We keep being asked to weld things that can't come to a robot cell: girders, tank shells and ship sections lying about in a yard. I'd like us to build a six-axis arc welding arm on a battery-driven tracked carrier that one fitter drives up to the job. Figure on 50 a year, each built to order for one fabricator. They all have their own favourite torch, so changing torch mustn't mean changing the arm.

The arm needs 2,032 mm of reach, waist axis to wrist centre, and 8 kg on the flange with its centre 100 mm ahead. It must weld at floor level 1.5 m in front of the carrier with the wire vertical, and get up to 2 m high. It works between ribs, where a loose hose catches. Welding is 450 A at 60 % duty, 0.8 to 1.6 mm wire off standard S300 spools, and 40 minutes of arc at 250 A per charge. Supply is 72 V because that's what the yards' chargers give, with 30 kW peak. The whole machine should weigh 1,100 kg and fold inside 2.4 x 1.65 x 1.5 m for their trailers. It drives at 10 km/h, climbs 1 in 10 ramps, gets rained on between sheds, and people will step on the decks (call it 1 kN). Stop buttons on the body, pendant and radio remote, all two-channel.

Keep the build cost under 90,000 euros. We have mills, lathes, welding and a paint booth. Within an hour's drive there are foundries, die casters, forges, moulders, gear cutters, extruders, tube benders, sheet-metal shops, heat treaters and printing bureaus. Distributors can get us any standard drive part.

## Design

## What the yard asks of the arm

The hard case is the arm stretched level with 8 kg on it. The links give 75 + 840 + √(195² + 1,100²) = 2,032 mm. With estimated link masses, the shoulder then holds

(14 × 0.42 + 33 × 0.84 + 12 × 1.52 + 3 × 1.96 + 8 × 2.13) × 9.81 ≈ 733 N m.

About the waist this becomes about 785 N m of tilt.

## Where the arm stands, and other main choices

| Choice | Taken | Alternative | Why it loses |
|---|---|---|---|
| Arm's place | In the nose | Amidships, 680 mm back | Wrist centre gets 2,032 − 680 − 295 = 1,057 mm past the tracks; 1.5 m is asked |
| Torch hose | Through forearm and wrist, 50 mm flange bore | Clipped outside | Catches between ribs |
| Waist reducer | Hollow, motor beside it | Solid, motor in line | Blocks the cables' way up |
| Upper arm | Aluminium, 14 kg | Same walls in iron, about 38 kg | Adds 24 kg to a machine already overweight, and 99 N m at the shoulder |
| Battery | Six 12 V, 180 Ah AGM blocks, 300 kg | Lithium, well under half the mass | Several times the price; the cost aim decides |

The nose position puts the waist 385 mm ahead of the front road wheels. The stretched arm tips the carrier with about 167 kg m about those wheels. Batteries, gearmotors, welder and controller hold it with 300 × 0.24 + 67 × 0.925 + 87 × 1.065 = 227 kg m, before hull and tracks count. Heavy equipment therefore goes aft.

The arm's base stands on a 24 mm plate over two 80 × 100 × 4 mm box beams, welded from hull wall to hull wall with the track frames bolted outside. Each beam takes up to about 4 kN: 2 kN × 291 mm / 39.9 cm³ = 15 MPa.

## Six axes: load against drive

| Axis | Static need | Rated / peak, N m | Drive |
|---|---|---|---|
| Waist | 80 N m on a 1 in 10 slope | 480 / 1,340 | 1 kW, gears 22:94, cycloidal 35.75:1 |
| Shoulder | 733 N m | 784 / 1,960 | 2.5 kW, cycloidal 141:1 |
| Elbow | about 240 N m | 339 / 613 | 1 kW, cycloidal 141:1 |
| Roll | about 17 N m | 36 / 105 | 350 W, cycloidal 25:1, gears 36:100 |
| Bend | 8 × 9.81 × 0.175 = 14 N m | 22 / 66 | 150 W, gears 20:30, hypoid 45:1 |
| Twist | load up to 190 mm off axis | 15 / 45 | 150 W, gears 20:30, hypoid 18:1, bevel 5:3 |

The waist reducer's own bearings are rated 2,450 N m in tilt against 785. Roll runs in an 80 × 120 mm crossed roller bearing, bend and twist in 60 × 76 mm ones. A sprung scissor gear takes the play out of roll's gear pair. Every axis motor has a brake.

The waist turns 170° each way. A lug on the turret meets a steel stop at 171°, so the cables can't wind up. Hit at full speed by the stretched arm with 8 kg, about 760 J, the stop must give over 14° of the arm's turn without breaking; that is to be tested.

A separate turned mount joins torch and flange. A customer's other torch gets its own mount, and the arm stays as it is.

## Tracks

Each side has a 4 kW braked gearmotor, a twelve-tooth sprocket, four road wheels and a raised idler on a tensioning slider. At 1,910°/s and a 125 mm cord radius the belt runs 4.17 m/s, or 15 km/h. With 6 % rolling resistance a 1 in 10 ramp needs about 2 kN, which is 125 N m a sprocket against 180 rated. A channel welded along each frame holds every wheel axle a second time, nearer the wheel.

## Materials and processes at fifty a year

Fifty sets don't repay dies or press tools. Patterns, cut sheet and bar work do the job.

| Pieces | Material | Process | What it asks of the shape |
|---|---|---|---|
| Hull, decks | S235; mid deck S355 | Laser, fold, weld | Slotted screw holes and a sponge strip take up weld scatter |
| Hood, cheeks, housing | DC01 sheet | Laser, fold | 2 mm, straight bends |
| Track frames, axles | S355 | Laser; turning | Weldable, shouldered roots |
| Sprockets | Wear steel 450 HB | Laser | Flat plate |
| Base, waist housing, turret, wheels | Cast iron | Sand casting | Draft, machining stock |
| Upper arm, elbow housing, forearm | A356 | Cored sand casting | Core openings, 6 to 8 mm walls |
| Wrist housing and body, gear lid | 6061-T6 | Milling | Bores reached from few sides |
| Spur gears | 16MnCr5 | Hobbing, case-hardening | Run-out for the hob |
| Spindle, hubs, flange | 42CrMo4 | Turning, grinding | Round seats |
| Motor caps, cable funnel | PA12 | Nylon powder printing | No tooling |
| Guard hoops | S235 tube | Bending | One bend radius |

Iron stays low or near the waist axis; aluminium goes where the drives must lift it.

## Bought units

We buy servomotors, reducers, hypoid and bevel sets, bearings, seals, rubber tracks, gearmotors, batteries, inverter, 500 A welder, cooler, controller, water-cooled torch and four-roll feeder. The feeder takes 0.8 to 1.6 mm wire, and a braked hub on the turret takes the S300 spool.

## Getting current past a turning waist

The loom twists freely over 458 mm between two clips: 170° / 0.458 m = 371° a metre. Thick cables won't bear that. Weld current therefore rises on six 16 mm² leads: 450 A × √0.6 = 349 A against 6 × 65 = 390 A. Motor power cores pass without their jackets, and the hoses step down to 5 mm.

Outside, the loom loops round the shoulder and climbs the back of the upper arm. The torch's 26 mm hose runs inside the forearm, leaves through an open slot and enters the hollow flange.

The three stop buttons lie in both channels of a relay board, which drops the traction contactors and stops arm and welder.

## Building and servicing it

Weld and paint the hull, then fit the running gear. The waist is built upside down on the turret and set on its seat. Shoulder, upper arm, elbow, forearm and bench-built wrist follow, then torch, feeder and arm loom. Batteries, inverter and electric shelf go in next, and decks, welder, housing and covers close the carrier.

For service, the mid deck comes off alone, two doors open on the welder's and controller's sockets, and a lid in the forearm gives a hand straight access to the wrist motors' plugs.

## Check against the brief

| Target | Verdict |
|---|---|
| Reach 2,032 mm | Met |
| 8 kg, 100 mm ahead | Missed at the shoulder; the other five axes are within rating. Shoulder at 93 %, about 97 % with the elbow housing's overhang, and near or over 100 % once cables and torch hose count, on estimated masses; to be tested. That leaves no margin, so the next larger shoulder reducer must go in, with wider seats for it in turret and upper arm, and the shoulder axis must rise, since today's flange clears the turret's foot by only 2.5 mm. The motor then sets the limit, 8 × 141 × 0.8 ≈ 902 N m, to be checked against weighed parts |
| Floor seam 1.5 m ahead | Met: at least 1.58 m, wire vertical |
| 2 m high | Met: wrist centre reaches 2.67 m |
| Folded size | Met: about 2.1 × 1.46 × 1.31 m, upper arm 70° back, trailing leads off |
| 1,100 kg | Missed: estimate 1,249 kg plus 17 kg of cables. Lithium blocks would recover most of it, at a price. A question for the buyer: can every trailer carry 1,266 kg plus what the larger shoulder reducer, the sleeves and the longer loops add, or shall we pay for lithium blocks that suit the yards' chargers and the 30 kW peak, of at most 300 − 166 = 134 kg less those additions, and rework the tipping balance? |
| 450 A at 60 % | Met by ratings: welder and torch 500 A, weld leads 390 A lasting against 349 A |
| 0.8 to 1.6 mm wire, S300 spools | Met by feeder and spool hub |
| No loose hose between ribs | Missed: the torch hose runs inside except beside the wrist and just ahead of the feeder, but loom and wire conduit loop outside at shoulder and elbow. Smooth flexible sleeves must bind the loom's loops, and a sliding guide on the upper arm must hold the conduit close; these and the hose beside the wrist are to be tried between ribs. Ahead of the feeder only 31 mm of hose shows, held straight between connector and grommet |
| 40 min at 250 A | To be tested; estimate 50 min, but only about 20 at the welder's full rating |
| 72 V, 30 kW peak | Met for seconds by the inverter, rated 30 kW peak, at about 460 A from the batteries; the 315 A fuse allows 22.7 kW lasting |
| 10 km/h, 1 in 10 | Met by calculation |
| Rain | To be tested, after two changes: the hatch needs a seal, since its bare 1.5 mm gap lies over the power box, and the nose's floor needs drain holes, since the lowest grille slots are 36 mm above it and the loom lies there |
| 1 kN on decks | To be tested; estimate 140 MPa in the mid deck's ribs |
| Two-channel stops | Met in the circuit; relay pin spacing to be confirmed before boards are ordered |
| Torch change | Met with one mount, if the torch's hose passes the arm's bores, 50 mm at the narrowest and shared at the roll axis with the wrist motors' cables, and fits the feeder's connector; a hose thicker than 27 mm also needs a wider grommet in the roll cover |
| 90,000 euros | Not costed, so not shown: bought units, castings and our own hours must be priced before release. AGM blocks and the absence of dies serve it |

The outside loops at shoulder and elbow bend tighter than cable practice likes. They are inspected as wear parts, but that alone won't keep the strands of motor and weld leads from breaking and their insulation from cracking, so the loops must be lengthened to the cable makers' bend radius.

Weak spots still open: this torch limits bend to 130° each way, and the trial between ribs must show whether that is enough. One M4 core hole in the elbow housing breaks into the dry cable way; it must be drilled less deep, or its screw sealed.

## A shoulder at its limit and cables in the open

The model that follows doesn't have these changes yet: it still shows the 784 N m shoulder reducer, short and mostly bare loops, a wire conduit that hangs free, a hull without hatch seal or nose drains, and the core hole that breaks into the cable way. All five hold up its release, and so do the pricing and the buyer's answer on weight, which settles the batteries.

design.py (build123d, millimetres) builds the pieces and their assembly, and ends with product, the parts list, where each made piece names the folder of its shop programs. Its other words: bodies: what moves as one, the first standing still; joins: how the copies of a body hold; joints: a tree, each at 0 in the pose drawn; flexible: thin and springy; stops: copies that meet at the end of a range; couples: gears, screws, belts and cables; cables: drawn only; order: each copy with the way it comes from, and how far; show: about six seconds of the product at work; prop: only held or worked on; yearly: how many are made in a year; spec: the ratings, loads, sizes and flows of such a product; drives: what moves each axis; tools: tool points with their payload; harnesses: wires and cables with their ends, holds and runs, cut to length. Part 1 of 6:

FILE: design.py
"""Tracked six-axis arc welding robot: a hollow-wrist arm of 2,032 mm reach in the nose of a battery crawler."""

import functools
import math
from bisect import bisect
from collections import defaultdict, namedtuple
from itertools import accumulate

from build123d import *


def circle(count, across, first=0, about=(0, 0)):
    """Points on a bolt circle: evenly spaced, or at the angles listed."""
    angles = [first + 360 * k / count for k in range(count)] if isinstance(count, int) else count
    return [(about[0] + across / 2 * math.cos(math.radians(a)), about[1] + across / 2 * math.sin(math.radians(a))) for a in angles]


def corners(wide, high, about=(0, 0)):
    return [(about[0] + i * wide / 2, about[1] + k * high / 2) for i, k in ((-1, -1), (1, -1), (1, 1), (-1, 1))]


def mirrored(half):
    """A symmetric run of points, from its right half."""
    return [(-p[0], *p[1:]) for p in half[::-1]] + half


# ---------------------------------------------------------------- sizes: axes
SEAT_Z = 260  # the arm's seat above the floor
SHOULDER = (75, 450)  # J2, ahead of J1 and above the seat
UPPER_ARM, ELBOW_OFFSET, FOREARM, WRIST = 840, 195, 1100, 75
POSE = {"waist": -36, "shoulder": -9, "elbow": -52.5, "roll": 0, "bend": 48, "twist": 0}  # from upper arm upright, forearm level
# Each axis's own range. The controller narrows them where they depend on each other or on the tool: the elbow's 455 degrees count the shoulder in,
# the bend keeps to 130 each way with this torch, and waist and shoulder keep out of zones round the housing and the nose
TRAVEL = {"waist": (-170, 170), "shoulder": (-90, 145), "elbow": (-85, 135), "roll": (-190, 190), "bend": (-180, 180), "twist": (-450, 450)}

# ---------------------------------------------------------------- sizes: shop standards
PITCH = {3: 0.5, 4: 0.7, 5: 0.8, 6: 1, 8: 1.25, 10: 1.5, 12: 1.75, 16: 2}
CLEAR = {3: 3.4, 4: 4.5, 5: 5.5, 6: 6.6, 8: 9, 10: 11, 12: 13.5, 16: 18}
SINK = {3: 6.5, 4: 8.2, 5: 9.5, 6: 11, 10: 18, 16: 30}
CAP_HEAD = {3: (5.5, 2.5), 4: (7, 3), 5: (8.5, 4), 6: (10, 5), 8: (13, 6), 10: (16, 8), 12: (18, 10), 16: (24, 14)}  # ISO 4762: head, key
BUTTON_HEAD = {4: (7.6, 2.2, 2.5), 5: (9.5, 2.75, 3), 6: (10.5, 3.3, 4)}  # ISO 7380: head, height, key
WASHERS = {6: (6.4, 12, 1.6), 8: (8.4, 16, 1.6), 10: (10.5, 20, 2), 12: (13, 24, 2.5)}  # ISO 7089
NUT_HOLE, CLINCH_NUT = 8.75, (11.05, 4.08, 1.38)  # self-clinching M6: across, high, shank
DRAFT, CAST_STOCK = 1.5, 3
SLIP, WIDE_SLIP = 0.04, 0.1  # a spigot under its bore; the same, over 100 across
TIGHT, SHRUNK = 0.02, 0.08  # a pressed seat; a thin ring that is fitted warm
CLAMP_GAP = 0.2  # behind a flange whose screws are to clamp a bearing's ring
DOWEL_PLAY, SHIM = 0.02, 0.5  # a dowel's reamed slip hole; the middle one of the shims that set a gear's mesh
GREASE_PLUG, PLUG_SUNK = (6, 6), 0.3  # thread and length

# ---------------------------------------------------------------- sizes: hull (x to the right, y ahead, the waist axis at the origin)
HULL_X, HULL_T, FLOOR_Z, FENDER_Z = 440, 4, 130, 433
NOSE_Y, TAIL_Y = 185, -1640
PANEL_T, SKIN_T = 3, 2
TRAY_X, TRAY_Y, TRAY_R, RIM_H = 730, 265, 100, 60
TRAY_MID, TRAY_LENGTH = (TRAY_Y + TAIL_Y - HULL_T) / 2, TRAY_Y - TAIL_Y + HULL_T
RIM_SLOT, RIM_GROUPS, RIM_GROUP_PITCH, RIM_SLOT_PITCH, RIM_ROW_PITCH = (28, 7), 8, 205, 44, 14
SKIRT_X, WALL_TOP, SKIRT_Z, SKIRT_SCREW_Z, EAVES_Z = 522, 498, 480, 489, 508
SKIRT_GAP, SKIRT_SEAL, SKIRT_PLAY = 2, (25, 3), 4  # a sponge strip across the hull and slots along it take up the weldment's scatter
WALL_X = SKIRT_X - SKIRT_GAP
CHEEK_TOP, CHEEK_X, WELL_X, WELL_LIP_Z, WELL_SILL_Z = 570, 345, 200, 545, 500
HOOD_TOP, HOOD_X, HOOD_Y = 645, 290, (-825, -312)
CHEEK_Y = (HOOD_Y[1] + 3, NOSE_Y + HULL_T)
CHEEK_CORNER, HOOD_PLUG_AT = (184, 45), (333, 540)  # down the slope, radius; a blanked cable way in the hood's ends
EAVES_STRIP, EAVES_STRIP_Z = (10, 6), 500  # a rubbing strip along the hood's lower edge
DECK_Z, DECK_Y, MID_DECK_Y = 506, (TAIL_Y - HULL_T, -1153), (-1151, HOOD_Y[0] - 3)
CHEEK_SCREWS, HOOD_SCREWS, MID_DECK_SCREWS, DECK_SCREWS = (-250, -65, 120), (-770, -370), (-1100, -880), (-1600, -1200)
WALL_NUTS = [(y, SKIRT_SCREW_Z) for y in CHEEK_SCREWS + HOOD_SCREWS + MID_DECK_SCREWS + DECK_SCREWS]
VENTS, VENT_PITCH, VENT, VENT_AT = 20, 15.5, (74, 6), (122, -65)  # down the slope, along the carrier
GRILLE_SLOT, GRILLE_PITCH, GRILLE_Z = (50, 10), (70, 22), 215
FAN, FAN_AT, FAN_SCREWS, FAN_SLOT = (225, 80, 215), (0, 290), circle(4, 240, 45), (8, 13)  # frame, depth, bore; slot, pitch
BULKHEAD_Y, BULKHEAD_TOP, BULKHEAD_SLOTS = (-902, -348), 300, (90, 24, mirrored([(412, 215)]), 90)
# The tail fan draws filtered air in, away from the arc. The inverter takes its share from behind and blows it through a duct and out of the floor;
# the rest passes, still cool, over batteries and shelf, and leaves by the grilles
FILTER, FILTER_SEAT = (236, 12), 2
DUCT, DUCT_Y, FLOOR_VENTS = (464, 166), (-979, -906), (104, 12, [(x, y) for x in (-171, -57, 57, 171) for y in (-952, -935, -918)])
HOOD_VENTS = (84, 10, [(92 * k, HOOD_TOP - z) for k in (-1, 0, 1) for z in (15, 30, 45, 60)])  # under the roof, where the batteries' gas would gather
SEAT, SEAT_WINDOW, SEAT_DOWELS = (360, 350, 24), 230, circle(2, 320)
BASE_DOWEL_PLAY = 0.1  # the dowels are pressed into the seat; the base slips over them, and its bolts carry the torque
SEAT_STOCK, SEAT_ISLAND, SEAT_TOOLING = 1, 284, circle(4, 256, 45)  # the ring inside the base's foot isn't faced
SEAT_BEAM, SEAT_BEAM_Y = (2 * (HULL_X - HULL_T), 80, 100, 4), 135  # from wall to wall, under the base's bolts: they carry the arm's moment to the track frames
DECK_BEAM, DECK_BEAM_Y = (1020, 40, 70, 2), (-1560, -1340)
DECK_BOLT_X, WELD_NUT, WELD_NUT_HOLE = 497, (8, 14, 6.5), 10.5  # the rear deck is bolted to the beams' ends; DIN 928
DECK_BOLTS = mirrored([(DECK_BOLT_X, y) for y in DECK_BEAM_Y])
DECK_RIB, DECK_RIB_Y = (DECK_BEAM[0], 40, 20, 2), (-1085, -895)  # welded under the mid deck; their ends lie on rests
HATCH_AT, HATCH, HATCH_CORNER, HATCH_GAP = (117, -566), (180, 310), 52, 1.5  # down the slope, along the carrier
HINGE_Y, HINGE, HINGE_HOLES, HATCH_OPEN = (-630, -485), (24, 44, 8), (16, 26), 105
LATCH_AT, LATCH, LATCH_SCREWS, LATCH_GRIP = (180, -566), (34, 124, 7), (-22, 68), 4.3
SOCKET_AT, SOCKET_FLANGE, SOCKET_D, SOCKET_SCREWS = (168, -352), (76, 58, 7), 40, 60
BEACON_AT, BEACON_D, BEACON_H, BEACON_SCREWS = (213, -566), 84, (42, 132), 56
HOUSING_X, HOUSING_Y, HOUSING_TOP, HOUSING_BEVEL, HOUSING_FOOT = 485, (-1618, -1185), 1020, 45, 25
HOUSING_SCREWS = [(x, y) for x in (-390, -130, 130, 390) for y in (HOUSING_Y[0] - 15, HOUSING_Y[1] + 15)]
HOOP_Y, HOOP_H, HOOP_TUBE, HOOP_R = (-1605, -1230), 550, (25, 2), 75
MIDDLE_HOOP_Y, MIDDLE_HOOP_H = (HOUSING_Y[0] - HOOP_TUBE[0] / 2, HOUSING_Y[1] + HOOP_TUBE[0] / 2), HOOP_H - 5  # its legs end above the bends of the housing's feet
DOOR, DOOR_LAP, DOORS_AT = (410, 325), 20, mirrored([(255, 692)])  # before the sockets of controller and welder
DOOR_SCREWS = corners(DOOR[0] - DOOR_LAP, DOOR[1] - DOOR_LAP)
EAVES_VENTS, DRIP_RAIL, DRIP_RAILS_AT = (104, 14, mirrored([(84 + 112 * k, 959) for k in range(4)])), (450, 16, 14), mirrored([(252, 948)])  # long, high, deep
# Welder and controller draw air through the housing's end panels, and each blows it out through a sponge collar and slots of its own in the rear wall
OUTLETS, OUTLET_Z, VENT_SEAL = ("Welder", "Robot controller"), 210, (300, 20, 30)  # above the deck; across, wide, thick
OUTLET_SLOTS = (120, 12, [(side * 65, OUTLET_Z + 18 * (k - 6.5)) for side in (1, -1) for k in range(14)])
HOOK_AT, HOOK, COIL = (315, 876), (20, 76, 54, 30), (280, 8, 7)  # wide, deep, back, lip; the pendant's cable: across, turns, pitch
MAST_AT, MAST, MAST_FOOT, MAST_PLATE, MAST_WAY = (-215, -1480), (40, 2, 200), 120, (260, 70), 30
STOP_AT, BUTTON_DEPTH, STOP_HOLE = (-330, 885), 47, 22.3  # IEC 60947-5-1 panel hole
RESET_AT = (STOP_AT[0], 940)  # on the rear wall, away from the arm
DECK_WAYS, DECK_WAY = [(-265, -1240), (-20, -1240), (225, -1240)], (220, 90, 20)
HULL_EARTH, DECK_EARTH, EARTH_LUG_T = (-1050, 400), (-415, -1270), 1.5
SHIELD_AT, SHIELD_TURN, SHIELD = (40, -684), -38, (300, 190, 78)
PENDANT, PENDANT_X = (210, 50, 215), 30

# ---------------------------------------------------------------- sizes: running gear (points are y, z)
TRACK_X, TRACK_W, TRACK_T, CLEAT_H, TRACK_LINKS = 580, 230, 20, 10, 57
IDLER_AT, SPROCKET_AT, IDLER_D = (150, 255), (-1310, 255), 230
WHEEL_D, WHEEL_W = 180, 60
WHEELS_AT = [(-385 - 245 * k, TRACK_T + CLEAT_H + WHEEL_D / 2) for k in range(4)]
SPROCKET_TEETH, SPROCKET_T, TOOTH_H, SPROCKET_BORE, SPROCKET_BOLTS = 12, 20, 18, 60, circle(6, 92)
FRAME_T, FRAME_BOLTS = 12, [(y, 150) for y in (-1010, -920, -760, -520, -330)] + [(-920, 260), (-330, 260), (-45, 175), (45, 175), (165, 320)]  # beside floor, bulkheads, seat beams and front plate
FRAME_X = HULL_X + FRAME_T
FRAME_OUTLINE = [(-1420, 160, 30), (-1190, 75, 60), (-320, 75, 60), (195, 165, 20), (195, 340, 20), (-60, 340, 20), (-170, 285, 20), (-1150, 285, 20), (-1220, 365, 20), (-1420, 365, 30)]
AXLE_BOX, AXLE_BOX_Y, AXLE_BOX_Z = (50, 4), (-1160, -345), (80, 172)  # welded on the frame, it holds each stub a second time and takes its overhang in torsion: deep, wall
GEARMOTOR_NOSE, GEARMOTOR_BOLTS = 130, circle(6, 170)
SLIDER, SLIDER_Y, SLIDER_BOLTS, SLIDER_SLOT, SLIDER_TRAVEL = (275, 100, 20), -85, [(-40, 255), (65, 255)], 14.5, (45, 22)  # back, to fit the track; ahead, to take up its stretch
LUG, LUG_Y, JACK_X, JACK_SCREW = (32, 50, 20), -142, FRAME_X + 13, 100
GUARD_X, GUARD, GUARD_POSTS, GUARD_POST_D = 650, (1000, 60, 5), [(-880, 255), (-280, 255)], 30
GUARD_STEP = (340, 45)  # its front end stands higher
HUB_BEARING, AXLE_D, AXLE_ROOT, AXLE_THREAD, AXLE_NUT = (30, 60, 37), 42, 36, (25, 1.5), (38, 10.5)
CIRCLIP = (63, 2)  # DIN 472 for a 60 bore: groove, thickness
IDLER_HOLES, IDLER_HOLE_D, WHEEL_HOLES, WHEEL_HOLE_D = circle(6, 148), 34, circle(6, 122), 22


def wheel_profile(across):
    """Rim, dished web and hub. Profiles are runs of (diameter, z) or (diameter, z, chamfer)."""
    half, seat, bore = WHEEL_W / 2, HUB_BEARING[2] / 2, HUB_BEARING[1] - TIGHT
    dish = [(84, half), (92, 7, 3), (across - 28, 7, 3), (across - 20, half)]
    return [(bore, half, 1), *dish, (across, half, 2), (across, -half, 2), *((p[0], -p[1], *p[2:]) for p in dish[::-1]), (52, -half, 1), (52, -seat), (bore, -seat)]


def axle_profile(root, shoulder):
    """z is the carrier's x less the track's middle; root and shoulder are the faces of the plate that it is welded into."""
    seat, d, m = HUB_BEARING[2] / 2, HUB_BEARING[0], AXLE_THREAD[0]
    root, shoulder = root - TRACK_X + 5, shoulder - TRACK_X
    return [(0, seat + 13), (m, seat + 13, 1.2), (m, seat - 1), (d, seat - 1, 0.5), (d, -seat), (AXLE_D, -seat, 0.5), (AXLE_D, shoulder), (AXLE_ROOT, shoulder), (AXLE_ROOT, root, 1), (0, root)]


# ---------------------------------------------------------------- sizes: equipment on the carrier
Unit = namedtuple("Unit", "size at feet")  # a bought box with a foot flange: its size, its place, how far apart its M6 screws stand
SHELF_Z, SHELF_X, SHELF_Y, SHELF_SCREWS = 482, 452, (-805, -485), corners(970, 200, (0, TRAY_MID))
SHELF_NOTCH, SHELF_NOTCH_X = (270, 50, 20), 285  # the battery leads' way up
BATTERY, BATTERY_Y, BATTERIES, POLE = (125, 546, 317), -625, 6, (35, 240, 6)
# The cases vary by 2 mm: sponge pads stand between them and against the stops, and two padded bars are drawn down on them by nuts
BATTERY_GAP, BATTERY_PAD, BATTERY_STOP = 4, (6, 40, 280), (60, 160)
BATTERY_X = [(k - (BATTERIES - 1) / 2) * (BATTERY[0] + BATTERY_GAP) for k in range(BATTERIES)]
BANK_W = BATTERIES * (BATTERY[0] + BATTERY_GAP) + BATTERY_GAP
BATTERY_STOPS_AT = corners(BANK_W + HULL_T, BULKHEAD_Y[1] - BULKHEAD_Y[0] - HULL_T - BATTERY_STOP[0], (0, BATTERY_Y))
BATTERY_BAR, BAR_Y, BAR_PAD, BAR_GAP = (810, 40, 20, 2), (-780, -560), (20, 8), 5
BAR_RODS, BAR_ROD, LINK = mirrored([(393, y) for y in BAR_Y]), (360, 30), (84, 25, 4)  # long, thread
LINK_HOLES = circle(2, BATTERY[0] + BATTERY_GAP - 2 * POLE[0])
FOOT_T, FOOT_W = 3, 18
UNITS = {
    "Welder": Unit((560, 280, 470), (195, -1450, DECK_Z), 480),
    "Robot controller": Unit((370, 280, 400), (-290, -1450, DECK_Z), 300),
    "Torch cooler": Unit((420, 220, 170), (240, -1440, HOUSING_TOP), 280),
    "Inverter": Unit((560, 200, 250), (0, -1080, FLOOR_Z), 500),
    "Power box": Unit((200, 130, 90), (270, -640, SHELF_Z), 0),
    "Traction drive": Unit((240, 150, 70), (-280, -640, SHELF_Z), 0),
    "Converter": Unit((100, 70, 40), (0, -541, SHELF_Z), 0),
    "Radio receiver": Unit((220, 30, 28), (*MAST_AT, HOUSING_TOP + HULL_T + MAST[2] + PANEL_T), 160),
}
LEDGES, LEDGE, SOCKET_H = {"Welder": 30, "Robot controller": 25}, (220, 105, 280, 350), 6  # connection boxes: x; wide, deep, from, to
SOCKETS = {  # box, face ("-Z": under its connection box), place on the face, size
    "battery plus": ("Power box", "+Y", (77, 45), 28), "battery minus": ("Power box", "+Y", (-60, 45), 28), "charger": ("Power box", "+Y", (24, 68), 24),
    "inverter plus out": ("Power box", "-Y", (-30, 25), 28), "inverter minus out": ("Power box", "-Y", (-75, 25), 28),
    "traction out": ("Power box", "-X", (22, 58), 58), "converter out": ("Power box", "-X", (48, 16), 20), "coil": ("Power box", "-X", (-45, 68), 18),
    "traction in": ("Traction drive", "+X", (22, 36), 58), "traction control": ("Traction drive", "+X", (-55, 56), 18),
    "left drive": ("Traction drive", "-Y", (-40, 26), 40), "right drive": ("Traction drive", "-Y", (70, 26), 40),
    "converter in": ("Converter", "+X", (0, 18), 20), "24 V": ("Converter", "+Z", (-30, -10), 18),
    "inverter plus": ("Inverter", "+Z", (240, 80), 28), "inverter minus": ("Inverter", "+Z", (195, 80), 28),
    "welder out": ("Inverter", "+Z", (135, -40), 26), "cooler out": ("Inverter", "+Z", (50, -40), 20), "controller out": ("Inverter", "+Z", (-178, -40), 22),
    "fan out": ("Inverter", "-Y", (0, 40), 18), "inverter earth": ("Inverter", "+X", (30, 180), 14), "controller earth": ("Robot controller", "+Y", (-125, 90), 14),
    "welder in": ("Welder", "-Z", (-60, 225), 26), "welder bus": ("Welder", "-Z", (-60, 175), 20), "weld": ("Welder", "-Z", (70, 195), 30),
    "feeder control": ("Welder", "-Z", (30, 195), 24), "gas": ("Welder", "-Z", (-5, 195), 16), "work": ("Welder", "+X", (70, 90), 30), "gas in": ("Welder", "+X", (-30, 90), 16),
    "controller in": ("Robot controller", "-Z", (112, 228), 22), "controller bus": ("Robot controller", "-Z", (118, 175), 20), "controller stop": ("Robot controller", "-Z", (78, 228), 18),
    "arc stop out": ("Robot controller", "-Z", (80, 168), 18), "arc stop in": ("Welder", "-Z", (-28, 162), 18), "pendant": ("Robot controller", "-Z", (40, 195), 24), "arm": ("Robot controller", "-Z", (-35, 195), 80),
    "cooler in": ("Torch cooler", "+Y", (-175, 100), 18), "flow": ("Torch cooler", "+Y", (52, 100), 16), "return": ("Torch cooler", "+Y", (76, 100), 16),
}
GROMMET, HOSE_GROMMET, BARB = (13, 20, 26, SKIN_T), (27, 52, 60, 11), 0.75  # bore, hole, lip, wall
GROMMET_AT, COOLER_GLAND, PENDANT_GLAND = (304, -1255), (65, -1255), (32, 620)
BOARD, BOARD_AT, BOARD_HOLES, BOARD_LIFT = (150, 90, 1.6), (0, -700), corners(140, 80), 10
BOARD_PLUGS = {  # what it serves, its middle, its turn, its pins' nets
    "J1": ("SUPPLY", (-45, 36), 0, ["+24V_IN", "GND"]),
    "J2": ("BUTTON", (29, -36), 0, ["+24V", "STOP_A1", "GND", "STOP_B1"]),
    "J3": ("RADIO", (-1, -36), 0, ["+24V", "GND", "STOP_A2", "CHAIN_A", "STOP_B2", "CHAIN_B", "CAN_H", "CAN_L"]),
    "J4": ("CONTROLLER", (-42, -36), 0, ["STOP_A1", "STOP_A2", "STOP_B1", "STOP_B2", "ARM_A1", "ARM_A2", "ARM_B1", "ARM_B2", "LIVE_A", "TRAVEL"]),
    "J5": ("CONTACTORS", (66, 8), 90, ["LIVE_A", "LIVE_B", "GND", "+24V", "DROPPED", "POWERED"]),
    "J6": ("BEACON", (45, 36), 0, ["POWERED", "GND"]),
    "J7": ("TRACTION", (-66, 4), 90, ["TRAVEL", "GND", "CAN_H", "CAN_L"]),
    "J8": ("RESET", (51, -36), 0, ["ARMED", "CHARGE", "START"]),
}

# ---------------------------------------------------------------- sizes: motors, reducers, bearings (all along z, the mounting face at z = 0)
Motor = namedtuple("Motor", "frame corner pilot bolts screw flange shaft reach key stator brake encoder socket")
MOTORS = {
    130: Motor(130, 165, 110, 145, 8, 12, 19, 40, 6, 100, 38, 32, 28),
    90: Motor(90, 114, 80, 100, 6, 8, 14, 42, 5, 92, 36, 28, 62),
    60: Motor(60, 80, 50, 70, 4, 6, 9, 20, 3, 48, 24, 18, 24),
    40: Motor(40, 54, 30, 46, 3, 5, 8, 22, 0, 62, 26, 20, 0),
}
SHAFT_TAPS = {90: (5, 12.5)}  # DIN 332 D, in the shaft's end: thread, depth
MOTOR_BLOCK, MOTOR_PLUGS = (36, 16), {"power": -8, "encoder": 11}  # each motor's two sockets, side by side
Reducer = namedtuple("Reducer", "flange thick pilot back front output face bolts screw out_bolts out_screw sleeve dowels cranks", defaults=[()])
WAIST_RV = Reducer(250, 20, 199, 8, 52, 176, 58, circle(14, 233, 90), 8, circle(9, 142, 20), 12, 98, [], circle(3, 142))  # grease passes along its three crankshafts; the pinion stands between two screw heads
SHOULDER_RV = Reducer(189, 20, 160, 30, 34, 140, 42, circle(12, 175, 15), 8, circle(16, 112), 10, 36, circle(1, 70))
ELBOW_RV = Reducer(136, 16, 110, 25, 27, 94, 34, circle(12, 122, 15), 5, circle(12, 72), 8, 28, circle(1, 50, 15))
ROLL_REDUCER, ROLL_REDUCER_PILOT, ROLL_REDUCER_BOLTS = (88, 8, 38), 64, (76, (90, 180, 270))  # flange, its thickness, length
ROLL_BEARING, WRIST_BEARING, CROSS_BEARING, PINION_BEARING = (80, 120, 16), (60, 76, 8), (12, 24, 6), (10, 26, 16)
WAIST_SEAL, ROLL_SEAL, TAIL_SEAL, WRIST_SEAL, SEAL_OVERSIZE = (70, 85, 8), (85, 100, 9), (55, 70, 8), (65, 73, 4), 0.2
WAIST_O_RING, WRIST_O_RING, GASKET = (230, 2), (53, 1.5), (1, 0.8)  # bore and cord; free and squeezed
Gears = namedtuple("Gears", "module pinion wheel")
WAIST_GEARS, ROLL_GEARS, WRIST_GEARS = Gears(1.5, 22, 94), Gears(1.5, 36, 100), Gears(0.8, 20, 30)
BACKLASH, WHEEL_FACE, PINION_KEY, PINION_WAY, PINION_BORE, PILOT_DEPTH = 0.06, 16, (14, 5), 40, 21, 4
RATIO = {"waist": 35.75, "shoulder": 141, "elbow": 141, "roll": 25, "bend": 45, "twist": 18, "bevel": 5 / 3}


def centres(gears):
    return gears.module * (gears.pinion + gears.wheel) / 2


# ---------------------------------------------------------------- sizes: base and waist (x ahead, z up from the seat)
BASE_FLANGE, BASE_FLANGE_T, BASE_FLANGE_R, BASE_BOLTS = 343, 22, 22, corners(290, 290)
BASE_BODY, BASE_CORNER, BASE_WALL, BASE_TOP, BASE_ROOF, BASE_PAD_FOOT = 316, 72, 8, 185, 17, 27
BASE_WINDOW, BASE_PAD, BASE_PAD_X, BASE_WINDOW_Z = (112, 104), (150, 136), -164, 97  # the waist motor passes the window
BASE_PANEL_SCREWS, BASE_TOOLING = corners(132, 116, (0, BASE_WINDOW_Z)), corners(236, 316)
WAIST_MOTOR_AT, WAIST_MOTOR_WAY = (centres(WAIST_GEARS), 0), (100, 124)
WAIST_SCREWS = circle((40, 96, 152, 208, 264, 320), 258)
WAIST_PLATE_TOP, WAIST_WEB, WAIST_TOP, WAIST_WHEEL_Z = 200, (241, 261), 316, 210
WAIST_GLAND, WAIST_GREASE_PORTS = 2.8, [(-70, -40), (-70, 40)]  # the chamfer that squeezes the O-ring; fill and drain
CRANK_WAY, WAIST_VENT = 13.5, [(-90, 0)]  # from the fill port the grease rises through the web and the reducer, and leaves at the turret's foot
WELL_DRAIN, WELL_DRAIN_AT = 9, [(0, 269)]  # on both sides, under the reducer's output seal
PIPE_D, PIPE_BORE, PIPE_TOP, WAIST_BORE = WAIST_SEAL[0], 64, 340, 73
WAIST_PLATE = [(PIPE_D, 200, 0.5), (222, 200), (222, 207), (230 - WIDE_SLIP, 207, 0.5), (230 - WIDE_SLIP, 200), (288, 200, 1), (288, BASE_TOP, 1), (PIPE_D, BASE_TOP, 0.5)]
WAIST_HOUSING = [(104, WAIST_WEB[1], 1), (WAIST_RV.output, WAIST_WEB[1]), (WAIST_RV.output, 264, 0.5), (254, 264), (254, WAIST_TOP, 0.5), (288, WAIST_TOP, 1), (288, 200, 1),
                 (230, 200, WAIST_GLAND), (230, WAIST_WEB[0]), (104, WAIST_WEB[0], 1)]
WAIST_DOWELS, DOWEL = circle((124, 236), 258), (8, 20)
CABLE_PIPE = [(PIPE_BORE, PIPE_TOP, 1), (PIPE_D, PIPE_TOP, 1), (PIPE_D, 203), (WAIST_BORE, 203, 0.3), (WAIST_BORE, 200, 0.3), (PIPE_D + SHRUNK, 200), (PIPE_D + SHRUNK, BASE_TOP, 0.5), (PIPE_BORE, BASE_TOP, 1)]
LINER_BORE, LINER_LIP, LINER_PLAY = 60, 5, 0.2
WAIST_WHEEL, WAIST_WHEEL_SCREWS = [(WAIST_BORE, 13), (WAIST_RV.sleeve, 13), (WAIST_RV.sleeve, 16, 0.5), (144, 16, 0.5), (144, 0, 0.5), (WAIST_BORE, 0, 0.5)], circle(6, 86)
PINION_FACE, PINION_CAP, PINION_RELIEF, PINION_FIT = 18, (28, 24), (19, 15), PINION_KEY[0] + 0.02  # across, top; run-out for broach and wheel: across, from; F6 on the bought shaft
WAIST_PINION = [(CLEAR[5], PINION_CAP[1]), (*PINION_CAP, 0.5), (PINION_CAP[0], PINION_FACE, 0.5), (36, PINION_FACE, 0.5), (36, 0, 0.5), (CLEAR[5], 0)]
WAIST_GUARD, WAIST_GUARD_T, WAIST_GUARD_SCREWS = [(134, 0), (150, 0), (181, 12), (190, 40)], 1.5, circle(4, 278, 45)  # mandrel: radius, depth
WAIST_GUARD_R = 25
V_RING, V_RING_Z = (WAIST_RV.flange, 6.5, 6), 325  # type VL, on the turret's foot, its lip on the housing's rim: shaft, section, body; its back
# The turret's lug meets the stop's buffer at 171 degrees each way, so the loom can't wind up. The stop bears the drive's 9 kN unharmed. At full speed its neck
# yields at 21 kN, takes the arm's 580 J in 11 degrees, within the reducer's shock rating, and is then replaced
WAIST_LUG, WAIST_STOP_X, WAIST_STOP_T, WAIST_STOP_TOP = (153, 22), -138, 15, 341
WAIST_STOP = mirrored([(40, 202, 4), (40, 266, 4), (15, 266, 8), (15, 314), (WAIST_STOP_T / 2, 322), (WAIST_STOP_T / 2, WAIST_STOP_TOP)])
WAIST_STOP_SCREWS, STOP_BUFFER, WAIST_GUARD_NOTCH = corners(50, 36, (0, 234)), (3, 18), (50, 80, 8, [(-133, 0)])  # the buffer's wall and depth

# ---------------------------------------------------------------- sizes: turret (this and the later links: x ahead, y up, z to the robot's right)
FOOT_Y, FOOT_D, FOOT_TOP, FOOT_LAND = WAIST_WEB[1] + WAIST_RV.face, 256, 353, (-40, 349)
BARREL_D, BARREL_Z, BARREL_ROOM, SHOULDER_WALL = 200, (-70, 78), 172, (28, 46)
PEDESTAL = [(38, 340), (104, 340), (150, 392), (38, 392)]
TURRET_WINDOW, TURRET_BORE = 48, 74
SHOULDER_VENT = (SHOULDER[1] + 99, [(SHOULDER[0], 38)])  # old grease leaves here while new is pumped in at the hub: mouth, place
SHOULDER_CAP, SHOULDER_CAP_SCREWS = (196, 90, 28), circle(4, 183, 45)  # across, deep, edge radius
CAP_WALL, CAP_SEAT = 3, 8
SPOOL_AT, SPOOL, SPOOL_Z = (-64, 530), (300, 103, 52), -184  # EN ISO 544 S300
SPOOL_DRIVE_HOLE, SPOOL_DRIVE_AT = 10, (44.5, 0)  # EN ISO 544
POST, POST_Z, POST_TOP, POST_SCREWS = (44, 10), -168, 490, [(SPOOL_AT[0], -40), (SPOOL_AT[0], -68)]
SPOOL_PLATE_T, SPOOL_SCREWS = 5, circle(3, 60, 90)
SPOOL_PLATE = [(-52, -62, 8), (58, -62, 8), (58, 40, 8), (0, 40, 5), (-212, 140, 6), (-258, 86, 6), (-52, -22, 5)]
GUIDE_AT, GUIDE_TURN, GUIDE_BORE_AT = (-212, 106), 175, (-26, SPOOL_Z - SPOOL[1] / 2 - POST_Z)  # its bore points along the coil's tangent, midway between the flanges
SPOOL_SPINDLE = [(0, 110), (30, 110, 1), (30, 10), (76, 10, 0.5), (76, 0, 0.5), (0, 0)]
SPOOL_HUB_D, SPOOL_NUT, SPOOL_THREAD = 50.4, (80, 16), (48, 3)
LOOM_BRACKET, LOOM_BRACKET_Z, LOOM_BRACKET_T = [(-45, 352), (-95, 352), (-95, 411), (-155, 411)], (35, 80), 6
LOOM_BRACKET_SCREWS, LOOM_CLIP_AT, LOOM_CLIP_TURN = [(-58, 46), (-58, 68)], (-140, 47), -34
TWIST_BRACKET_X, TWIST_BRACKET_SCREWS = (-82, -42), [(-52, -6), (-72, -6)]

# ---------------------------------------------------------------- sizes: upper arm (x along it, y rearward)
ARM_PARTING, ARM_WALL, ARM_HOLLOW, COVER_PLAY = 142, 8, (105, 765), 0.6
ARM_ROWS = [(-97, -97, 97, 120, 206, 4.5), (12, -97, 97, 120, 206, 4.5), (70, -78, 88, 119, 205, 4), (135, -52, 84, 117, 202, 3.4), (260, -28, 93, 114, 198, 3.2), (390, -11, 99, 111, 193, 3.2),
            (510, -7, 85, 108, 186, 3.2), (615, -16, 68, 106, 179, 3.2), (705, -34, 58, 105, 172, 3.4), (770, -56, 61, 105, 168, 4), (830, -70, 70, 105, 166, 4.5), (910, -70, 70, 105, 166, 4.5)]
Hub = namedtuple("Hub", "x reducer inner web outer boss pocket cover screws")
SHOULDER_HUB = Hub(0, SHOULDER_RV, 115, 140, 210, 166, 134, 156, circle(4, 145, 45))
ELBOW_HUB = Hub(UPPER_ARM, ELBOW_RV, 100, 124, 170, 122, 90, 112, circle(4, 101, 45))
HUB_DOWEL_DEPTH, HUB_DOWEL_PLAY = 12, 0.1  # each hub's dowel is pressed into the bare arm, and slips into the reducer's carrier: it only clocks, as the pilot centres
GREASE_ROOM, GREASE_PORT = (32, 5), 8  # in the middle of each hub
ARM_CORE_HOLES, CORE_HOLE_D = [(220, 28, 111), (440, 43, 106), (660, 20, 102)], 32  # x, y, face
ARM_CLIP_PADS, ARM_FACE_PAD = [(390, 103), (640, 72)], (205, 42, 203)  # on the back: x, face; on the outside: x, y, face

# ---------------------------------------------------------------- sizes: elbow housing and roll axis
ELBOW_BARREL_D, ELBOW_Z, ELBOW_ROOM, ELBOW_WALL, ELBOW_SKIN = 144, (-65, 70), 117, (27, 43), 8
ARM_HUBS = ((SHOULDER_HUB, BARREL_Z[1]), (ELBOW_HUB, ELBOW_Z[1]))  # each with the face that its reducer's case lies on
NECK_ROWS = [(5, -64, 62, -57, 58, 4), (60, -66, 66, -58, 60, 4), (110, -52, 76, -60, 62, 4), (150, -22, 86, -62, 63, 4), (200, 30, 135, -62, 62, 4), (252, 98, 175, -52, 52, 3.5)]
DRUM_ROWS = [(140, 92, 298, -152, 95, (2.6, 4)), (215, 85, 305, -153, 96, (2.6, 4)), (260, 97, 293, -151, 91, (2.4, 4)), (280, 115, 275, -137, 80, (2.1, 4))]
DRUM_X, DRUM_ROOM_X = (DRUM_ROWS[0][0], DRUM_ROWS[-1][0]), (152, 255)
ROLL_AT, ROLL_DRIVE_TURN = (ELBOW_OFFSET, 0), -105
ROLL_DRIVE_AT = circle([ROLL_DRIVE_TURN], 2 * centres(ROLL_GEARS), about=ROLL_AT)[0]
ROLL_DRIVE_X, ROLL_GEAR_X, ROLL_BEARING_X, ROLL_GEAR_ROOM, ROLL_SHOULDER_D = 224, 232, 262, (158, 62), 110
ROLL_DRIVE_SCREWS = circle([ROLL_DRIVE_TURN + 180 + a for a in ROLL_REDUCER_BOLTS[1]], ROLL_REDUCER_BOLTS[0], about=ROLL_DRIVE_AT)
ROLL_COVER_T, ROLL_COVER_SCREWS = 6, [(ELBOW_OFFSET + y, z) for y, z in ((66, 68), (-66, 68), (94, -16), (-94, -16), (66, -112), (-86, -75))]
ROLL_RETAINER, ROLL_RETAINER_SCREWS = [(100, 292, 0.5), (148, 292, 2), (148, 280 + CLAMP_GAP, 0.5), (120 - WIDE_SLIP, 280 + CLAMP_GAP), (120 - WIDE_SLIP, 278, 0.3), (108, 278), (108, 280), (92, 280), (92, 283), (100, 283)], circle(6, 134)
ROLL_BORE, ROLL_FACE, SCISSOR_FACE, SCISSOR_SEAT = 58, 11, 7, 88
TAIL_BORE, TAIL_X, ROLL_GEAR_RECESS = 51, (218, 246), 5.5  # the spindle's tail runs through the gear into the lid's seal
ROLL_SPINDLE = [(ROLL_BORE, 310, 1), (76 - SLIP, 310, 0.5), (76 - SLIP, 306), (114, 306, 0.5), (114, 294, 0.5), (85, 294), (85, 278, 0.8), (80, 278), (80, TAIL_X[1], 0.5),
                (TAIL_SEAL[0], TAIL_X[1]), (TAIL_SEAL[0], TAIL_X[0], 0.8), (TAIL_BORE, TAIL_X[0], 0.6), (TAIL_BORE, 248), (ROLL_BORE, 260)]
ROLL_GEAR = [(ROLL_BORE, 14 - CLAMP_GAP), (80, 14 - CLAMP_GAP), (80, 30, 0.5), (SCISSOR_SEAT - SLIP, 30, 0.5), (SCISSOR_SEAT - SLIP, ROLL_FACE), (153, ROLL_FACE, 0.5), (153, 0, 0.5),
             (80, 0, 0.5), (80, ROLL_GEAR_RECESS), (ROLL_BORE, ROLL_GEAR_RECESS, 0.5)]
SCISSOR_GEAR = [(SCISSOR_SEAT, 18.9, 0.5), (96, 18.9, 0.5), (96, SCISSOR_FACE), (153, SCISSOR_FACE, 0.5), (153, 0, 0.5), (SCISSOR_SEAT, 0, 0.5)]
ROLL_GEAR_SCREWS, SCISSOR_CIRCLE = circle(6, 69), 118
SCISSOR_PIN_HOLE, SCISSOR_PINS = 4.1, circle(2, SCISSOR_CIRCLE, 45)  # pins hold the two gears in line until the pinion is in, and are then drawn through the gear lid's plug holes
# Four springs of 25 N/mm turn the scissor gear against the pinion's other flanks with 22 N m, more than forearm and load weigh on J4, so the pair has no play
SCISSOR_SPRINGS, SCISSOR_SPRING, SCISSOR_FITTED, SCISSOR_POCKET = range(0, 360, 90), (1.4, 8, 20, 5.5), 16.3, (8.6, 4.4)  # wire, across, free length, turns; wide, deep
GEAR_LID_X, GEAR_LID, GEAR_LID_EAR, MOUTH_PLAY = 230, (168, ROLL_REDUCER[0]), (162, 22), 4  # its seat; round gear and pinion; the ears' circle and width
GEAR_LID_EARS, GEAR_LID_BOSS, GEAR_LID_BORE = (20, 160, 320), (82, 220), 62
GEAR_LID_SCREWS = circle(GEAR_LID_EARS, 173)
ROLL_PINION = [(14 - TIGHT, 18, 0.5), (57, 18, 0.5), (57, 0, 0.5), (14 - TIGHT, 0, 0.5)]
FEEDER_PAD_Y, FEEDER_PAD_SCREWS = 76, corners(36, 50, (36, 0))
SERVICE_PAD_AT, SERVICE_PAD_Z, SERVICE_PAD_TURN = (158, 55), 68, 43
TOP_PAD_AT, TOP_PAD, TOP_PAD_HOLES = (210, 306), (22, 96), (-50, -82)  # x, face; wide, long
Lid = namedtuple("Lid", "at size window screws")
DRUM_LID, LID_DEPTH = Lid((196, ELBOW_OFFSET + 12, -157), (92, 70), (60, 44), corners(76, 54)), 20
FOREARM_LID = Lid((822, -4, -120), (164, 100), (140, 76), [(x, y) for x in (-70, 0, 70) for y in (-44, 44)])  # a hand passes, straight onto the wrist motors' plugs
INLET_AT, INLET_TURN, INLET, INLET_WAY = (210, 34), -42, (58, 40), 30  # the cable inlet under the housing
FEEDER, FEEDER_X, FEEDER_Z, FEEDER_BASE_H, FEEDER_DOOR_T = (218, 152), -117, (-96, 72), 12, 20
FEEDER_BRACKET_T, FEEDER_BRACKET_X, FEEDER_BRACKET_W, FEEDER_BRACKET_H, FEEDER_SCREWS = 6, (-255, 66), 136, 58, corners(70, 70, (-120, 0))
FEEDER_Y, FEEDER_CONTROL, FEEDER_CLIP_AT = FEEDER_PAD_Y + FEEDER_BRACKET_T, (-4, 128, 40), (-174, 34)
FEEDER_WELL, FEEDER_SOCKET_Y = (68, 74, 8, [(-199, 12.5)]), 118  # its connection bay, open below and behind
FEEDER_SOCKETS = {"weld 1": ((-210, 36), 26), "weld 2": ((-210, 4), 26), "gas": ((-180, 38), 11), "flow": ((-180, 15), 11), "return": ((-180, -8), 11)}
ELBOW_CAP, ELBOW_CAP_SCREWS = (140, 72, 22), circle(4, 128, 45)
ELBOW_NOTCH, ELBOW_TONGUE, ELBOW_TONGUE_SCREW = (68, 44, 10, [(74, 0)]), (76, 58, 12, [(86, 0)]), (116, 0)  # the elbow motor's plugs are pulled through the notch
ELBOW_VENT, ROLL_GREASE_PORTS = (-71, [(0, 36)]), circle(2, 36, about=ROLL_DRIVE_AT)  # J3's outlet; J4's inlet and outlet

# ---------------------------------------------------------------- sizes: forearm and wrist
FOREARM_ROWS = [(306, -57, 57, -57, 57, (2, 2)), (640, -57, 57, -57, 57, (2, 2)), (672, -58, 57, -78, 57, (2, 2.6)), (704, -72, 59, -108, 58, (2.3, 4)), (750, -73, 60, -116, 59, (2.4, 4.5)),
                (880, -72, 62, -116, 59, (2.4, 4.5)), (990, -66, 64, -116, 56, (2.4, 4.5))]
FOREARM_X, FOREARM_WALL, FOREARM_ROOM_X, FOREARM_PILOT, FOREARM_SCREWS = (FOREARM_ROWS[0][0], FOREARM_ROWS[-1][0]), 6, (326, 973), 76, circle(6, 99)
SLOT_X, SLOT_Y, SLOT_Z, PARTITION_X = 872, -46, -28, 745  # the torch cable's way out
SLOT_PLUGS = [(955, 18), (955, 38)]  # blanked threads for a cable guide
WRIST_FOOT, WRIST_FOOT_Z, WRIST_FOOT_T = (120, 80), -72, 22
WRIST_SCREWS, WRIST_DOWELS = corners(104, 38, (0, -63)), mirrored([(54, -63)])
WRIST_CASE_D, WRIST_CASE_Z, WRIST_ROOM, WRIST_SHOULDER_D = 92, (-108, -59), (76, -72), 72
WRIST_COVER_SCREWS = circle((-90, -30, 30, 90), 84, about=(FOREARM, 0)) + [(1030, -38), (1030, 38)]
HYPOID_AT = {"bend": (18, -86), "twist": (-18, -90)}  # the pinions' axes
WRIST_MOTOR_TURN = {"bend": 80, "twist": 100}
WRIST_MOTOR_AT = {j: circle([WRIST_MOTOR_TURN[j]], 2 * centres(WRIST_GEARS), about=HYPOID_AT[j])[0] for j in HYPOID_AT}
MOTOR_PLATE, MOTOR_PLATE_Z, MOTOR_PLATE_PLAY, MOTOR_PLATE_SCREWS = (90, 68, 6), -72, 3, [(0, -99), (0, -42)]
SPUR_X, SPUR_ROOM_X, PINION_BEARING_X, HYPOID_HEAD = 996, 1008, 1042, (11, 1082)
WRIST_PINION = [(8 + SLIP, 10, 0.3), (17.6, 10, 0.3), (17.6, 0, 0.3), (8 + SLIP, 0, 0.3)]  # bonded, which spares the small motor a press
WRIST_WHEEL = [(8 - TIGHT, 10, 0.3), (25.6, 10, 0.3), (25.6, 0, 0.3), (8 - TIGHT, 0, 0.3)]
PINION_SPACER = [(8.2, 36, 0.3), (13, 36, 0.3), (13, 0, 0.3), (8.2, 0, 0.3)]
CROSS_SPACER = [(12.2, 24, 0.3), (16, 24, 0.3), (16, 0, 0.3), (12.2, 0, 0.3)]
SLEEVE_THREAD, SLEEVE_KEY, SLEEVE_WAY, SLEEVE_THREAD_X = (28, 1), 19, 30, (1026, 1038.5)  # the sleeve screws in and clamps the outer rings against their shim
SPUR_ROOM_R, MOTOR_PLATE_R, MOTOR_PLATE_LAND = SLEEVE_WAY / 2 + 0.5, 9, 3  # the plate shuts both spur rooms, and bulges round the lower one to keep a land for the sealant
BEARING_SLEEVE = [(SLEEVE_KEY - 0.2, 14), (25.5, 14, 0.3), (25.5, 8), (SLEEVE_THREAD[0], 8, 0.6), (SLEEVE_THREAD[0], 0, 0.6), (SLEEVE_KEY - 0.2, 0)]
PINION_NUT, PINION_SEAT_X = (8, 13, 4), PINION_BEARING_X + PINION_BEARING[2] + SHIM  # it clamps wheel, spacer and inner rings
SHIMS = {"Pinion": (19, 26), "Wrist": (72, 76), "Cross": (12, 16)}  # under each pinion's and each ring gear's bearing
MOTOR_PLATE_DOWELS = mirrored([(38, -98)])
WRIST_GREASE_PORT, SPUR_GREASE_PORTS, BEVEL_GREASE_PORT = (FOREARM, -90), [(1000, y) for y, _ in HYPOID_AT.values()], (30, 0)
BEND_FACE_Z, WRIST_SEAT, WRIST_BEARING_BACK = -42, 17, 27  # the hub's face; from a hub's face to the housing and to the back of its bearing
WRIST_RETAINER, WRIST_RETAINER_SCREWS = [(73, 7, 0.3), (90, 7, 0.5), (90, CLAMP_GAP, 0.3), (76 - SLIP, CLAMP_GAP), (76 - SLIP, -2, 0.3), (70, -2), (70, 3), (73, 3)], circle(6, 83)
HUB_SEATS, ROLL_SEATS = (WRIST_BEARING[0] + TIGHT, WRIST_SEAL[0]), (ROLL_BEARING[0], ROLL_SEAL[0], TAIL_SEAL[0])  # ground, for bearing and seal
HUB_NECK = [(74, 0, 0.5), (74, -8, 0.5), (65, -8), (65, -19, 0.5), (60 + TIGHT, -19)]
RING_GEAR_BORE, CROSS_SEAT = 60 + TIGHT - SHRUNK, CROSS_BEARING[1] - TIGHT / 2
TOOL_FLANGE = [(50, 0, 0.5), *HUB_NECK, (60 + TIGHT, -41, 0.5), (50, -41, 0.5)]
BEND_HUB = [(CROSS_SEAT, 2, 0.3), (46 - SLIP, 2, 0.3), (46 - SLIP, 0), *HUB_NECK, (60 + TIGHT, -34, 0.5), (CROSS_SEAT, -34, 0.3), (CROSS_SEAT, -28), (20, -28), (20, -4), (CROSS_SEAT, -4)]
FLANGE_CIRCLE, FLANGE_DOWEL = 58, (4, 10)
FLANGE_SCREWS, FLANGE_DOWEL_AT, BEND_SCREWS = circle(6, FLANGE_CIRCLE), circle([30], FLANGE_CIRCLE), circle((90, 135, 180, 225, 270), FLANGE_CIRCLE)
WRIST_BODY_D, WRIST_BODY_X, WRIST_EAR, BEVEL_ROOM = 90, 11, (80, -25), (46, -28.5)

TORCH_MOUNT, TORCH_SCREWS, TORCH_SEAT = [(44, 16, 1), (86, 16, 1), (86, -3, 1), (74 + SLIP, -3, 0.3), (74 + SLIP, 0), (44, 0, 1)], circle(4, 75, 45), 16
TORCH_BODY_END, NECK_BEND, NOZZLE, STICK_OUT = 228, (285, 80, 22), (24, 20, 70), 15  # bend: start, radius, angle; nozzle: across, start after the bend, length
CLIP_W, CLIP_T, CLIP_EAR, TIE_MOUNT = 15, 2, 11, (28, 8)
TRUNK_D, LOOM_D, MOTOR_LOOM_D, WELD_LOOM_D, FEEDER_LOOM_D = 40, 35, 20, 27, 12
HULL_CLIPS = [(y, 410) for y in (-1060, -720, -420)]
Cleat = namedtuple("Cleat", "bore long high screws at")  # DIN 3015 light series, 30 wide, screwed down in the right-hand tray; in the left one the holes drain
CLEATS = {"Work": Cleat(18, 42, 33, 26, [(600, y) for y in (-1100, -800, -500)]), "Gas": Cleat(7.8, 37, 27, 20, [(620, -1530)])}
CLEAT_NUTS = [p for c in CLEATS.values() for at in c.at for p in circle(2, c.screws, about=at)]
FLOOR_CLIP_AT = (-300, TRUNK_D / 2 + CLIP_EAR)
# The loom twists on the straight between two clips, one on the hull's floor under the waist's axis and one on the turret over the pipe's mouth: 170 degrees in 460 mm
TWIST_LOW_Z, TWIST_TOP_AT, TWIST_LEAN, LOOM_POST = 200, (-30, 388), 28, (64, 85)
TWIST_FACE, TWIST_EAR = LOOM_D / 2 + CLIP_T, LOOM_D / 2 + CLIP_EAR
TWIST_TOP_SCREW = circle([180 + TWIST_LEAN], 2 * TWIST_EAR, about=TWIST_TOP_AT)[0]
TIE_POST_X, TIE_POST_AT = 166, (134, -18)
GLANDS = {16: 7}  # EN 62444: thread, bore
HUB_CLIPS, STAY_TIP, STAY_T = [(-24, 0), (10, 0)], (-56, 128), 6
INLET_SCREWS = circle(2, 46)
FEEDER_CATCH, FEEDER_CATCH_AT, TORCH_PLUG_X = (20, 54), (FEEDER_X - 8, FEEDER_Y + 48), 95
FOREARM_BOSS, WRIST_LIP, LIP_GROOVE = (706, 0, 61), (55.5, 5), -61.5
FOREARM_TOOLING = [(FOREARM_X[0] + 12, 0), FOREARM_BOSS[:2]]


# ---------------------------------------------------------------- sculpted bodies
def rib(x, y0, y1, z0, z1, n, mid, slope, side):
    """The outline across X at x: y0 to y1 wide at height mid, z0 to z1 high. n: 2 an ellipse, 3 full, 6 nearly square; (above, below) if they differ. Both halves lean in from mid by slope, the draft."""
    y, half, edges = (y0 + y1) / 2, (y1 - y0) / 2, []
    for high, power in zip((z1 - mid, z0 - mid), n if isinstance(n, tuple) else (n, n)):
        if abs(high) < 1e-6:
            edges.append(Edge.make_line((x, y1, mid), (x, y0, mid)))
            continue
        lean = min(slope * abs(high), 0.6 * half)
        turns = [k * math.pi / 400 for k in range(401)]
        rise = [abs(math.sin(t)) ** (2 / power) if 0 < k < 400 else 0 for k, t in enumerate(turns)]
        fine = [Vector(x, y + (half - lean * r) * math.copysign(abs(math.cos(t)) ** (2 / power), math.cos(t)), mid + high * r) for t, r in zip(turns, rise)]
        run = [0, *accumulate((b - a).length for a, b in zip(fine, fine[1:]))]
        spots = [(bisect(run, s := run[-1] * k / 12) - 1, s) for k in range(1, 12)]
        points = [fine[0], *(fine[i] + (fine[i + 1] - fine[i]) * ((s - run[i]) / (run[i + 1] - run[i])) for i, s in spots), fine[-1]]
        ways = [Vector(0, -lean, way * high).normalized() * (run[-1] / 12) for way in (1, -1)]
        edges.append(Edge.make_spline(points, ways, parameters=list(range(13)), scale=False))
    return Wire([edges[side < 0], Edge.make_line((x, y0, mid), (x, y1, mid))] if side else edges)


def rounded(s, depth, how):
    """Rows that close the end s over depth: a "dome", a barrel about "y" or "z" (which narrows at its tip, for draft), or "flat" with an edge of that radius."""
    x, y0, y1, z0, z1, n, mid = s
    y, out = (y0 + y1) / 2, []
    for f in (0.12, 0.2, 0.3, 0.4, 0.5, 0.6, 0.7, 0.8, 0.87, 0.93, 0.97, 0.99, 1):
        fy, fz = {"dome": (f, f), "y": (1, f), "z": (f, 1 - (1 - f) ** 4 * 1.3), "flat": (1, 1)}[how]
        edge = abs(depth) * (1 - f) * (how == "flat")
        out.append((x + depth * (1 - math.sqrt(1 - f * f)), y + (y0 - y) * fy + edge, y + (y1 - y) * fy - edge, mid + (z0 - mid) * fz + edge, mid + (z1 - mid) * fz - edge, n, mid))
    return out


def even(rows):
    """Rows at even steps, on curves that pass through the given ones and never overshoot them: a loft through uneven sections bulges."""
    flat = [(*r[:5], *(r[5] if isinstance(r[5], tuple) else (r[5], r[5])), r[6]) for r in rows]
    steps = [math.hypot(b[0] - a[0], max(abs(v - u) for u, v in zip(a[1:5], b[1:5]))) for a, b in zip(flat, flat[1:])]
    rates = [[(v - u) / h for u, v in zip(a, b)] for a, b, h in zip(flat, flat[1:], steps)]
    slopes = [rates[0], *([2 * p * q / (p + q) if p * q > 0 else 0 for p, q in zip(a, b)] for a, b in zip(rates, rates[1:])), rates[-1]]
    out, count = [], min(max(round(sum(steps) / 15), 20), 40)
    for i in range(count):
        s, k = i * sum(steps) / (count - 1), 0
        while k < len(steps) - 1 and s > steps[k]:
            s, k = s - steps[k], k + 1
        t, h = s / steps[k], steps[k]
        r = [(1 + 2 * t) * (1 - t) ** 2 * a + t * (1 - t) ** 2 * h * p + t * t * (3 - 2 * t) * b + t * t * (t - 1) * h * q for a, b, p, q in zip(flat[k], flat[k + 1], slopes[k], slopes[k + 1])]
        out.append((*r[:5], (r[5], r[6]), r[7]))
    return out


def laid(rows, wall, start, end, past):
    rows = [(*r[:5], r[5] if len(r) > 5 else 2.5, r[6] if len(r) > 6 else (r[3] + r[4]) / 2) for r in rows]
    if wall:
        slope = lambda k, i: (rows[min(k + 1, len(rows) - 1)][i] - rows[max(k - 1, 0)][i]) / (rows[min(k + 1, len(rows) - 1)][0] - rows[max(k - 1, 0)][0])
        rows = [(r[0], *(r[i] + wall * math.hypot(1, slope(k, i)) * (1 if i % 2 else -1) for i in range(1, 5)), *r[5:]) for k, r in enumerate(rows)]
    for way, how in ((1, start), (-1, end)):
        first, rest = (rows[0], rows[1:]) if way > 0 else (rows[-1], rows[-2::-1])
        first = (first[0] + way * (wall if how else -past * bool(wall)), *first[1:])
        rows = ((rounded(first, way * max(how[0] - wall, 1), how[1]) if how else [first]) + rest)[::way]
    return even(rows)


def body(rows, wall=0.0, start=None, end=None, side=0, past=1.0, draft=1.5, at=Plane.XY):
    """A smooth solid along X through rows (x, y0, y1, z0, z1, n, mid); n and mid may be left off; mid = z0 (a flat bottom) is for solid bodies with square or dome ends only.
    start, end: (depth, "dome", "y", "z" or "flat") closes that end inside the first or last x, round or with an edge radius, and the next row lies further in than depth; None cuts it square and leaves it open.
    With wall: the room inside, which runs past an open end. side: 1 or -1 gives only what lies above or below mid; a room then reaches 1 past it, so that a half shell is the one less the other. at: where X, Y and Z lie."""
    rows = [(*r[:6], r[6] - side * bool(wall)) for r in laid(rows, wall, start, end, past)]
    near = [(rows[max(k - 1, 0)], rows[min(k + 1, len(rows) - 1)]) for k in range(len(rows))]
    steep = [min(math.hypot(1, max(abs(b[1] - a[1]), abs(b[2] - a[2])) / (b[0] - a[0])), 4) for a, b in near]
    return Solid.make_loft([at * rib(*r, math.tan(math.radians(draft)) * s, side) for r, s in zip(rows, steep)])


# ---------------------------------------------------------------- features, for use inside BuildPart
# axis names the direction; a and b are levels along it; points give the other two coordinates in the order x, y, z.
CUT = Mode.SUBTRACT
AXES = {"X": Vector(1, 0, 0), "Y": Vector(0, 1, 0), "Z": Vector(0, 0, 1)}
PLANES = {"X": Plane.YZ, "Y": Plane.XZ, "Z": Plane.XY}
ORIGIN = [(0, 0)]


def station(axis, level, point=(0, 0), way=1):
    """A frame on that level whose z points along the axis, or against it."""
    u, v = point
    origin = {"X": (level, u, v), "Y": (u, level, v), "Z": (u, v, level)}[axis]
    return Plane(origin, x_dir=AXES["Y" if axis == "X" else "X"], z_dir=AXES[axis] * way).location


def outline(points):
    """A polygon; a third number rounds that corner."""
    area = sum(p[0] * q[1] - p[1] * q[0] for p, q in zip(points, points[1:] + points[:1]))
    with BuildSketch(mode=Mode.PRIVATE) as sketch:
        Polygon(*[p[:2] for p in points[::1 if area > 0 else -1]], align=None)
        for radius in sorted({p[2] for p in points if len(p) > 2 and p[2]}):
            fillet([v for v in sketch.vertices() if any(p[2:] == (radius,) and math.dist(p[:2], (v.X, v.Y)) < 1e-4 for p in points)], radius)
    return sketch.sketch


def oblong(wide, high, radius=0, at=ORIGIN):
    with BuildSketch(mode=Mode.PRIVATE) as sketch:
        with Locations(*at):
            RectangleRounded(wide, high, radius) if radius else Rectangle(wide, high)
    return sketch.sketch


def discs(across, at=ORIGIN):
    with BuildSketch(mode=Mode.PRIVATE) as sketch:
        with Locations(*at):
            Circle(across / 2)
    return sketch.sketch


def slots(long, wide, at=ORIGIN, turn=0):
    with BuildSketch(mode=Mode.PRIVATE) as sketch:
        with Locations(*at):
            SlotOverall(long, wide, rotation=turn)
    return sketch.sketch


def tangents(wheels):
    """For circles (centre, radius) in anticlockwise order: the angle of the outward normal on each straight between two."""
    pairs = zip(wheels, wheels[1:] + wheels[:1])
    return [math.degrees(math.atan2(q[1] - p[1], q[0] - p[0]) - math.acos((r - s) / math.dist(p, q))) for (p, r), (q, s) in pairs]


def wrapped(wheels):
    """The outline of a band drawn tight round circles."""
    normals = tangents(wheels)
    arcs = [circle([a, a + (b - a) % 360 / 2, b], 2 * r, about=c) for (c, r), a, b in zip(wheels, normals[-1:] + normals, normals)]
    with BuildSketch(mode=Mode.PRIVATE) as sketch:
        with BuildLine():
            for arc, following in zip(arcs, arcs[1:] + arcs[:1]):
                ThreePointArc(*arc)
                Line(arc[2], following[0])
        make_face()
    return sketch.sketch


def folded(line, thick, radius=None):
    """The section of bent sheet about its middle line; the inner radius is one thickness unless given."""
    radius, points = radius or thick, [Vector(*p) for p in line]
    ways = [(b - a).normalized() for a, b in zip(points, points[1:])]
    sides = {1: [], -1: []}
    for point, before, after in zip(points, ways[:1] + ways, ways + ways[-1:]):
        mitre, turn = AXES["Z"].cross(before + after) / (1 + before.dot(after)), before.cross(after).Z
        for side, run in sides.items():
            corner = point + mitre * (side * thick / 2)
            run.append((corner.X, corner.Y, 0 if abs(turn) < 1e-9 else radius if turn * side > 0 else radius + thick))
    return outline(sides[1] + sides[-1][::-1])


def prism(sketch, a, b, axis="Z", mode=Mode.ADD, taper=0):
    return extrude(Pos(AXES[axis] * a) * (PLANES[axis] * sketch), abs(b - a), dir=AXES[axis] * math.copysign(1, b - a), taper=taper, mode=mode)


def drafted(sketch, low, high, parting=0, mode=Mode.ADD):
    """A cast prism along z, which narrows both ways from the parting."""
    for end in (low, high):
        if end != parting:
            face = sketch.face()
            narrow = Face(face.outer_wire().offset_2d(-abs(end - parting) * math.tan(math.radians(DRAFT)), kind=Kind.INTERSECTION))
            loft([Pos(0, 0, parting) * face, Pos(0, 0, end) * narrow], ruled=True, mode=mode)


def boss(across, root, face, at=ORIGIN, axis="Z", draft=DRAFT, mode=Mode.ADD):
    """A cast round boss, of that size at its face."""
    with Locations(*[station(axis, root, p, math.copysign(1, face - root)) for p in at]):
        Cone(across / 2 + abs(face - root) * math.tan(math.radians(draft)), across / 2, abs(face - root), align=(Align.CENTER, Align.CENTER, Align.MIN), mode=mode)


def rod(across, a, b, at=ORIGIN, axis="Z", mode=Mode.ADD, on=Location()):
    with Locations(*[on * station(axis, (a + b) / 2, p) for p in at]):
        Cylinder(across / 2, abs(b - a), mode=mode)


def drill(across, a, b, at=ORIGIN, axis="Z", on=Location()):
    rod(across, a, b, at, axis, CUT, on)


def seat(across, mouth, floor, at=ORIGIN, axis="Z", lead=0.5):
    """A bore that fits, with its lead-in chamfer."""
    drill(across, mouth, floor, at, axis)
    boss(across, mouth, mouth + math.copysign(lead, floor - mouth), at, axis, 45, CUT)


def tap(size, mouth, end, at=ORIGIN, axis="Z", on=Location()):
    """A blind thread; its core hole goes three pitches deeper."""
    drill(size, mouth, end, at, axis, on)
    drill(size - PITCH[size], end, end + math.copysign(3 * PITCH[size], end - mouth), at, axis, on)
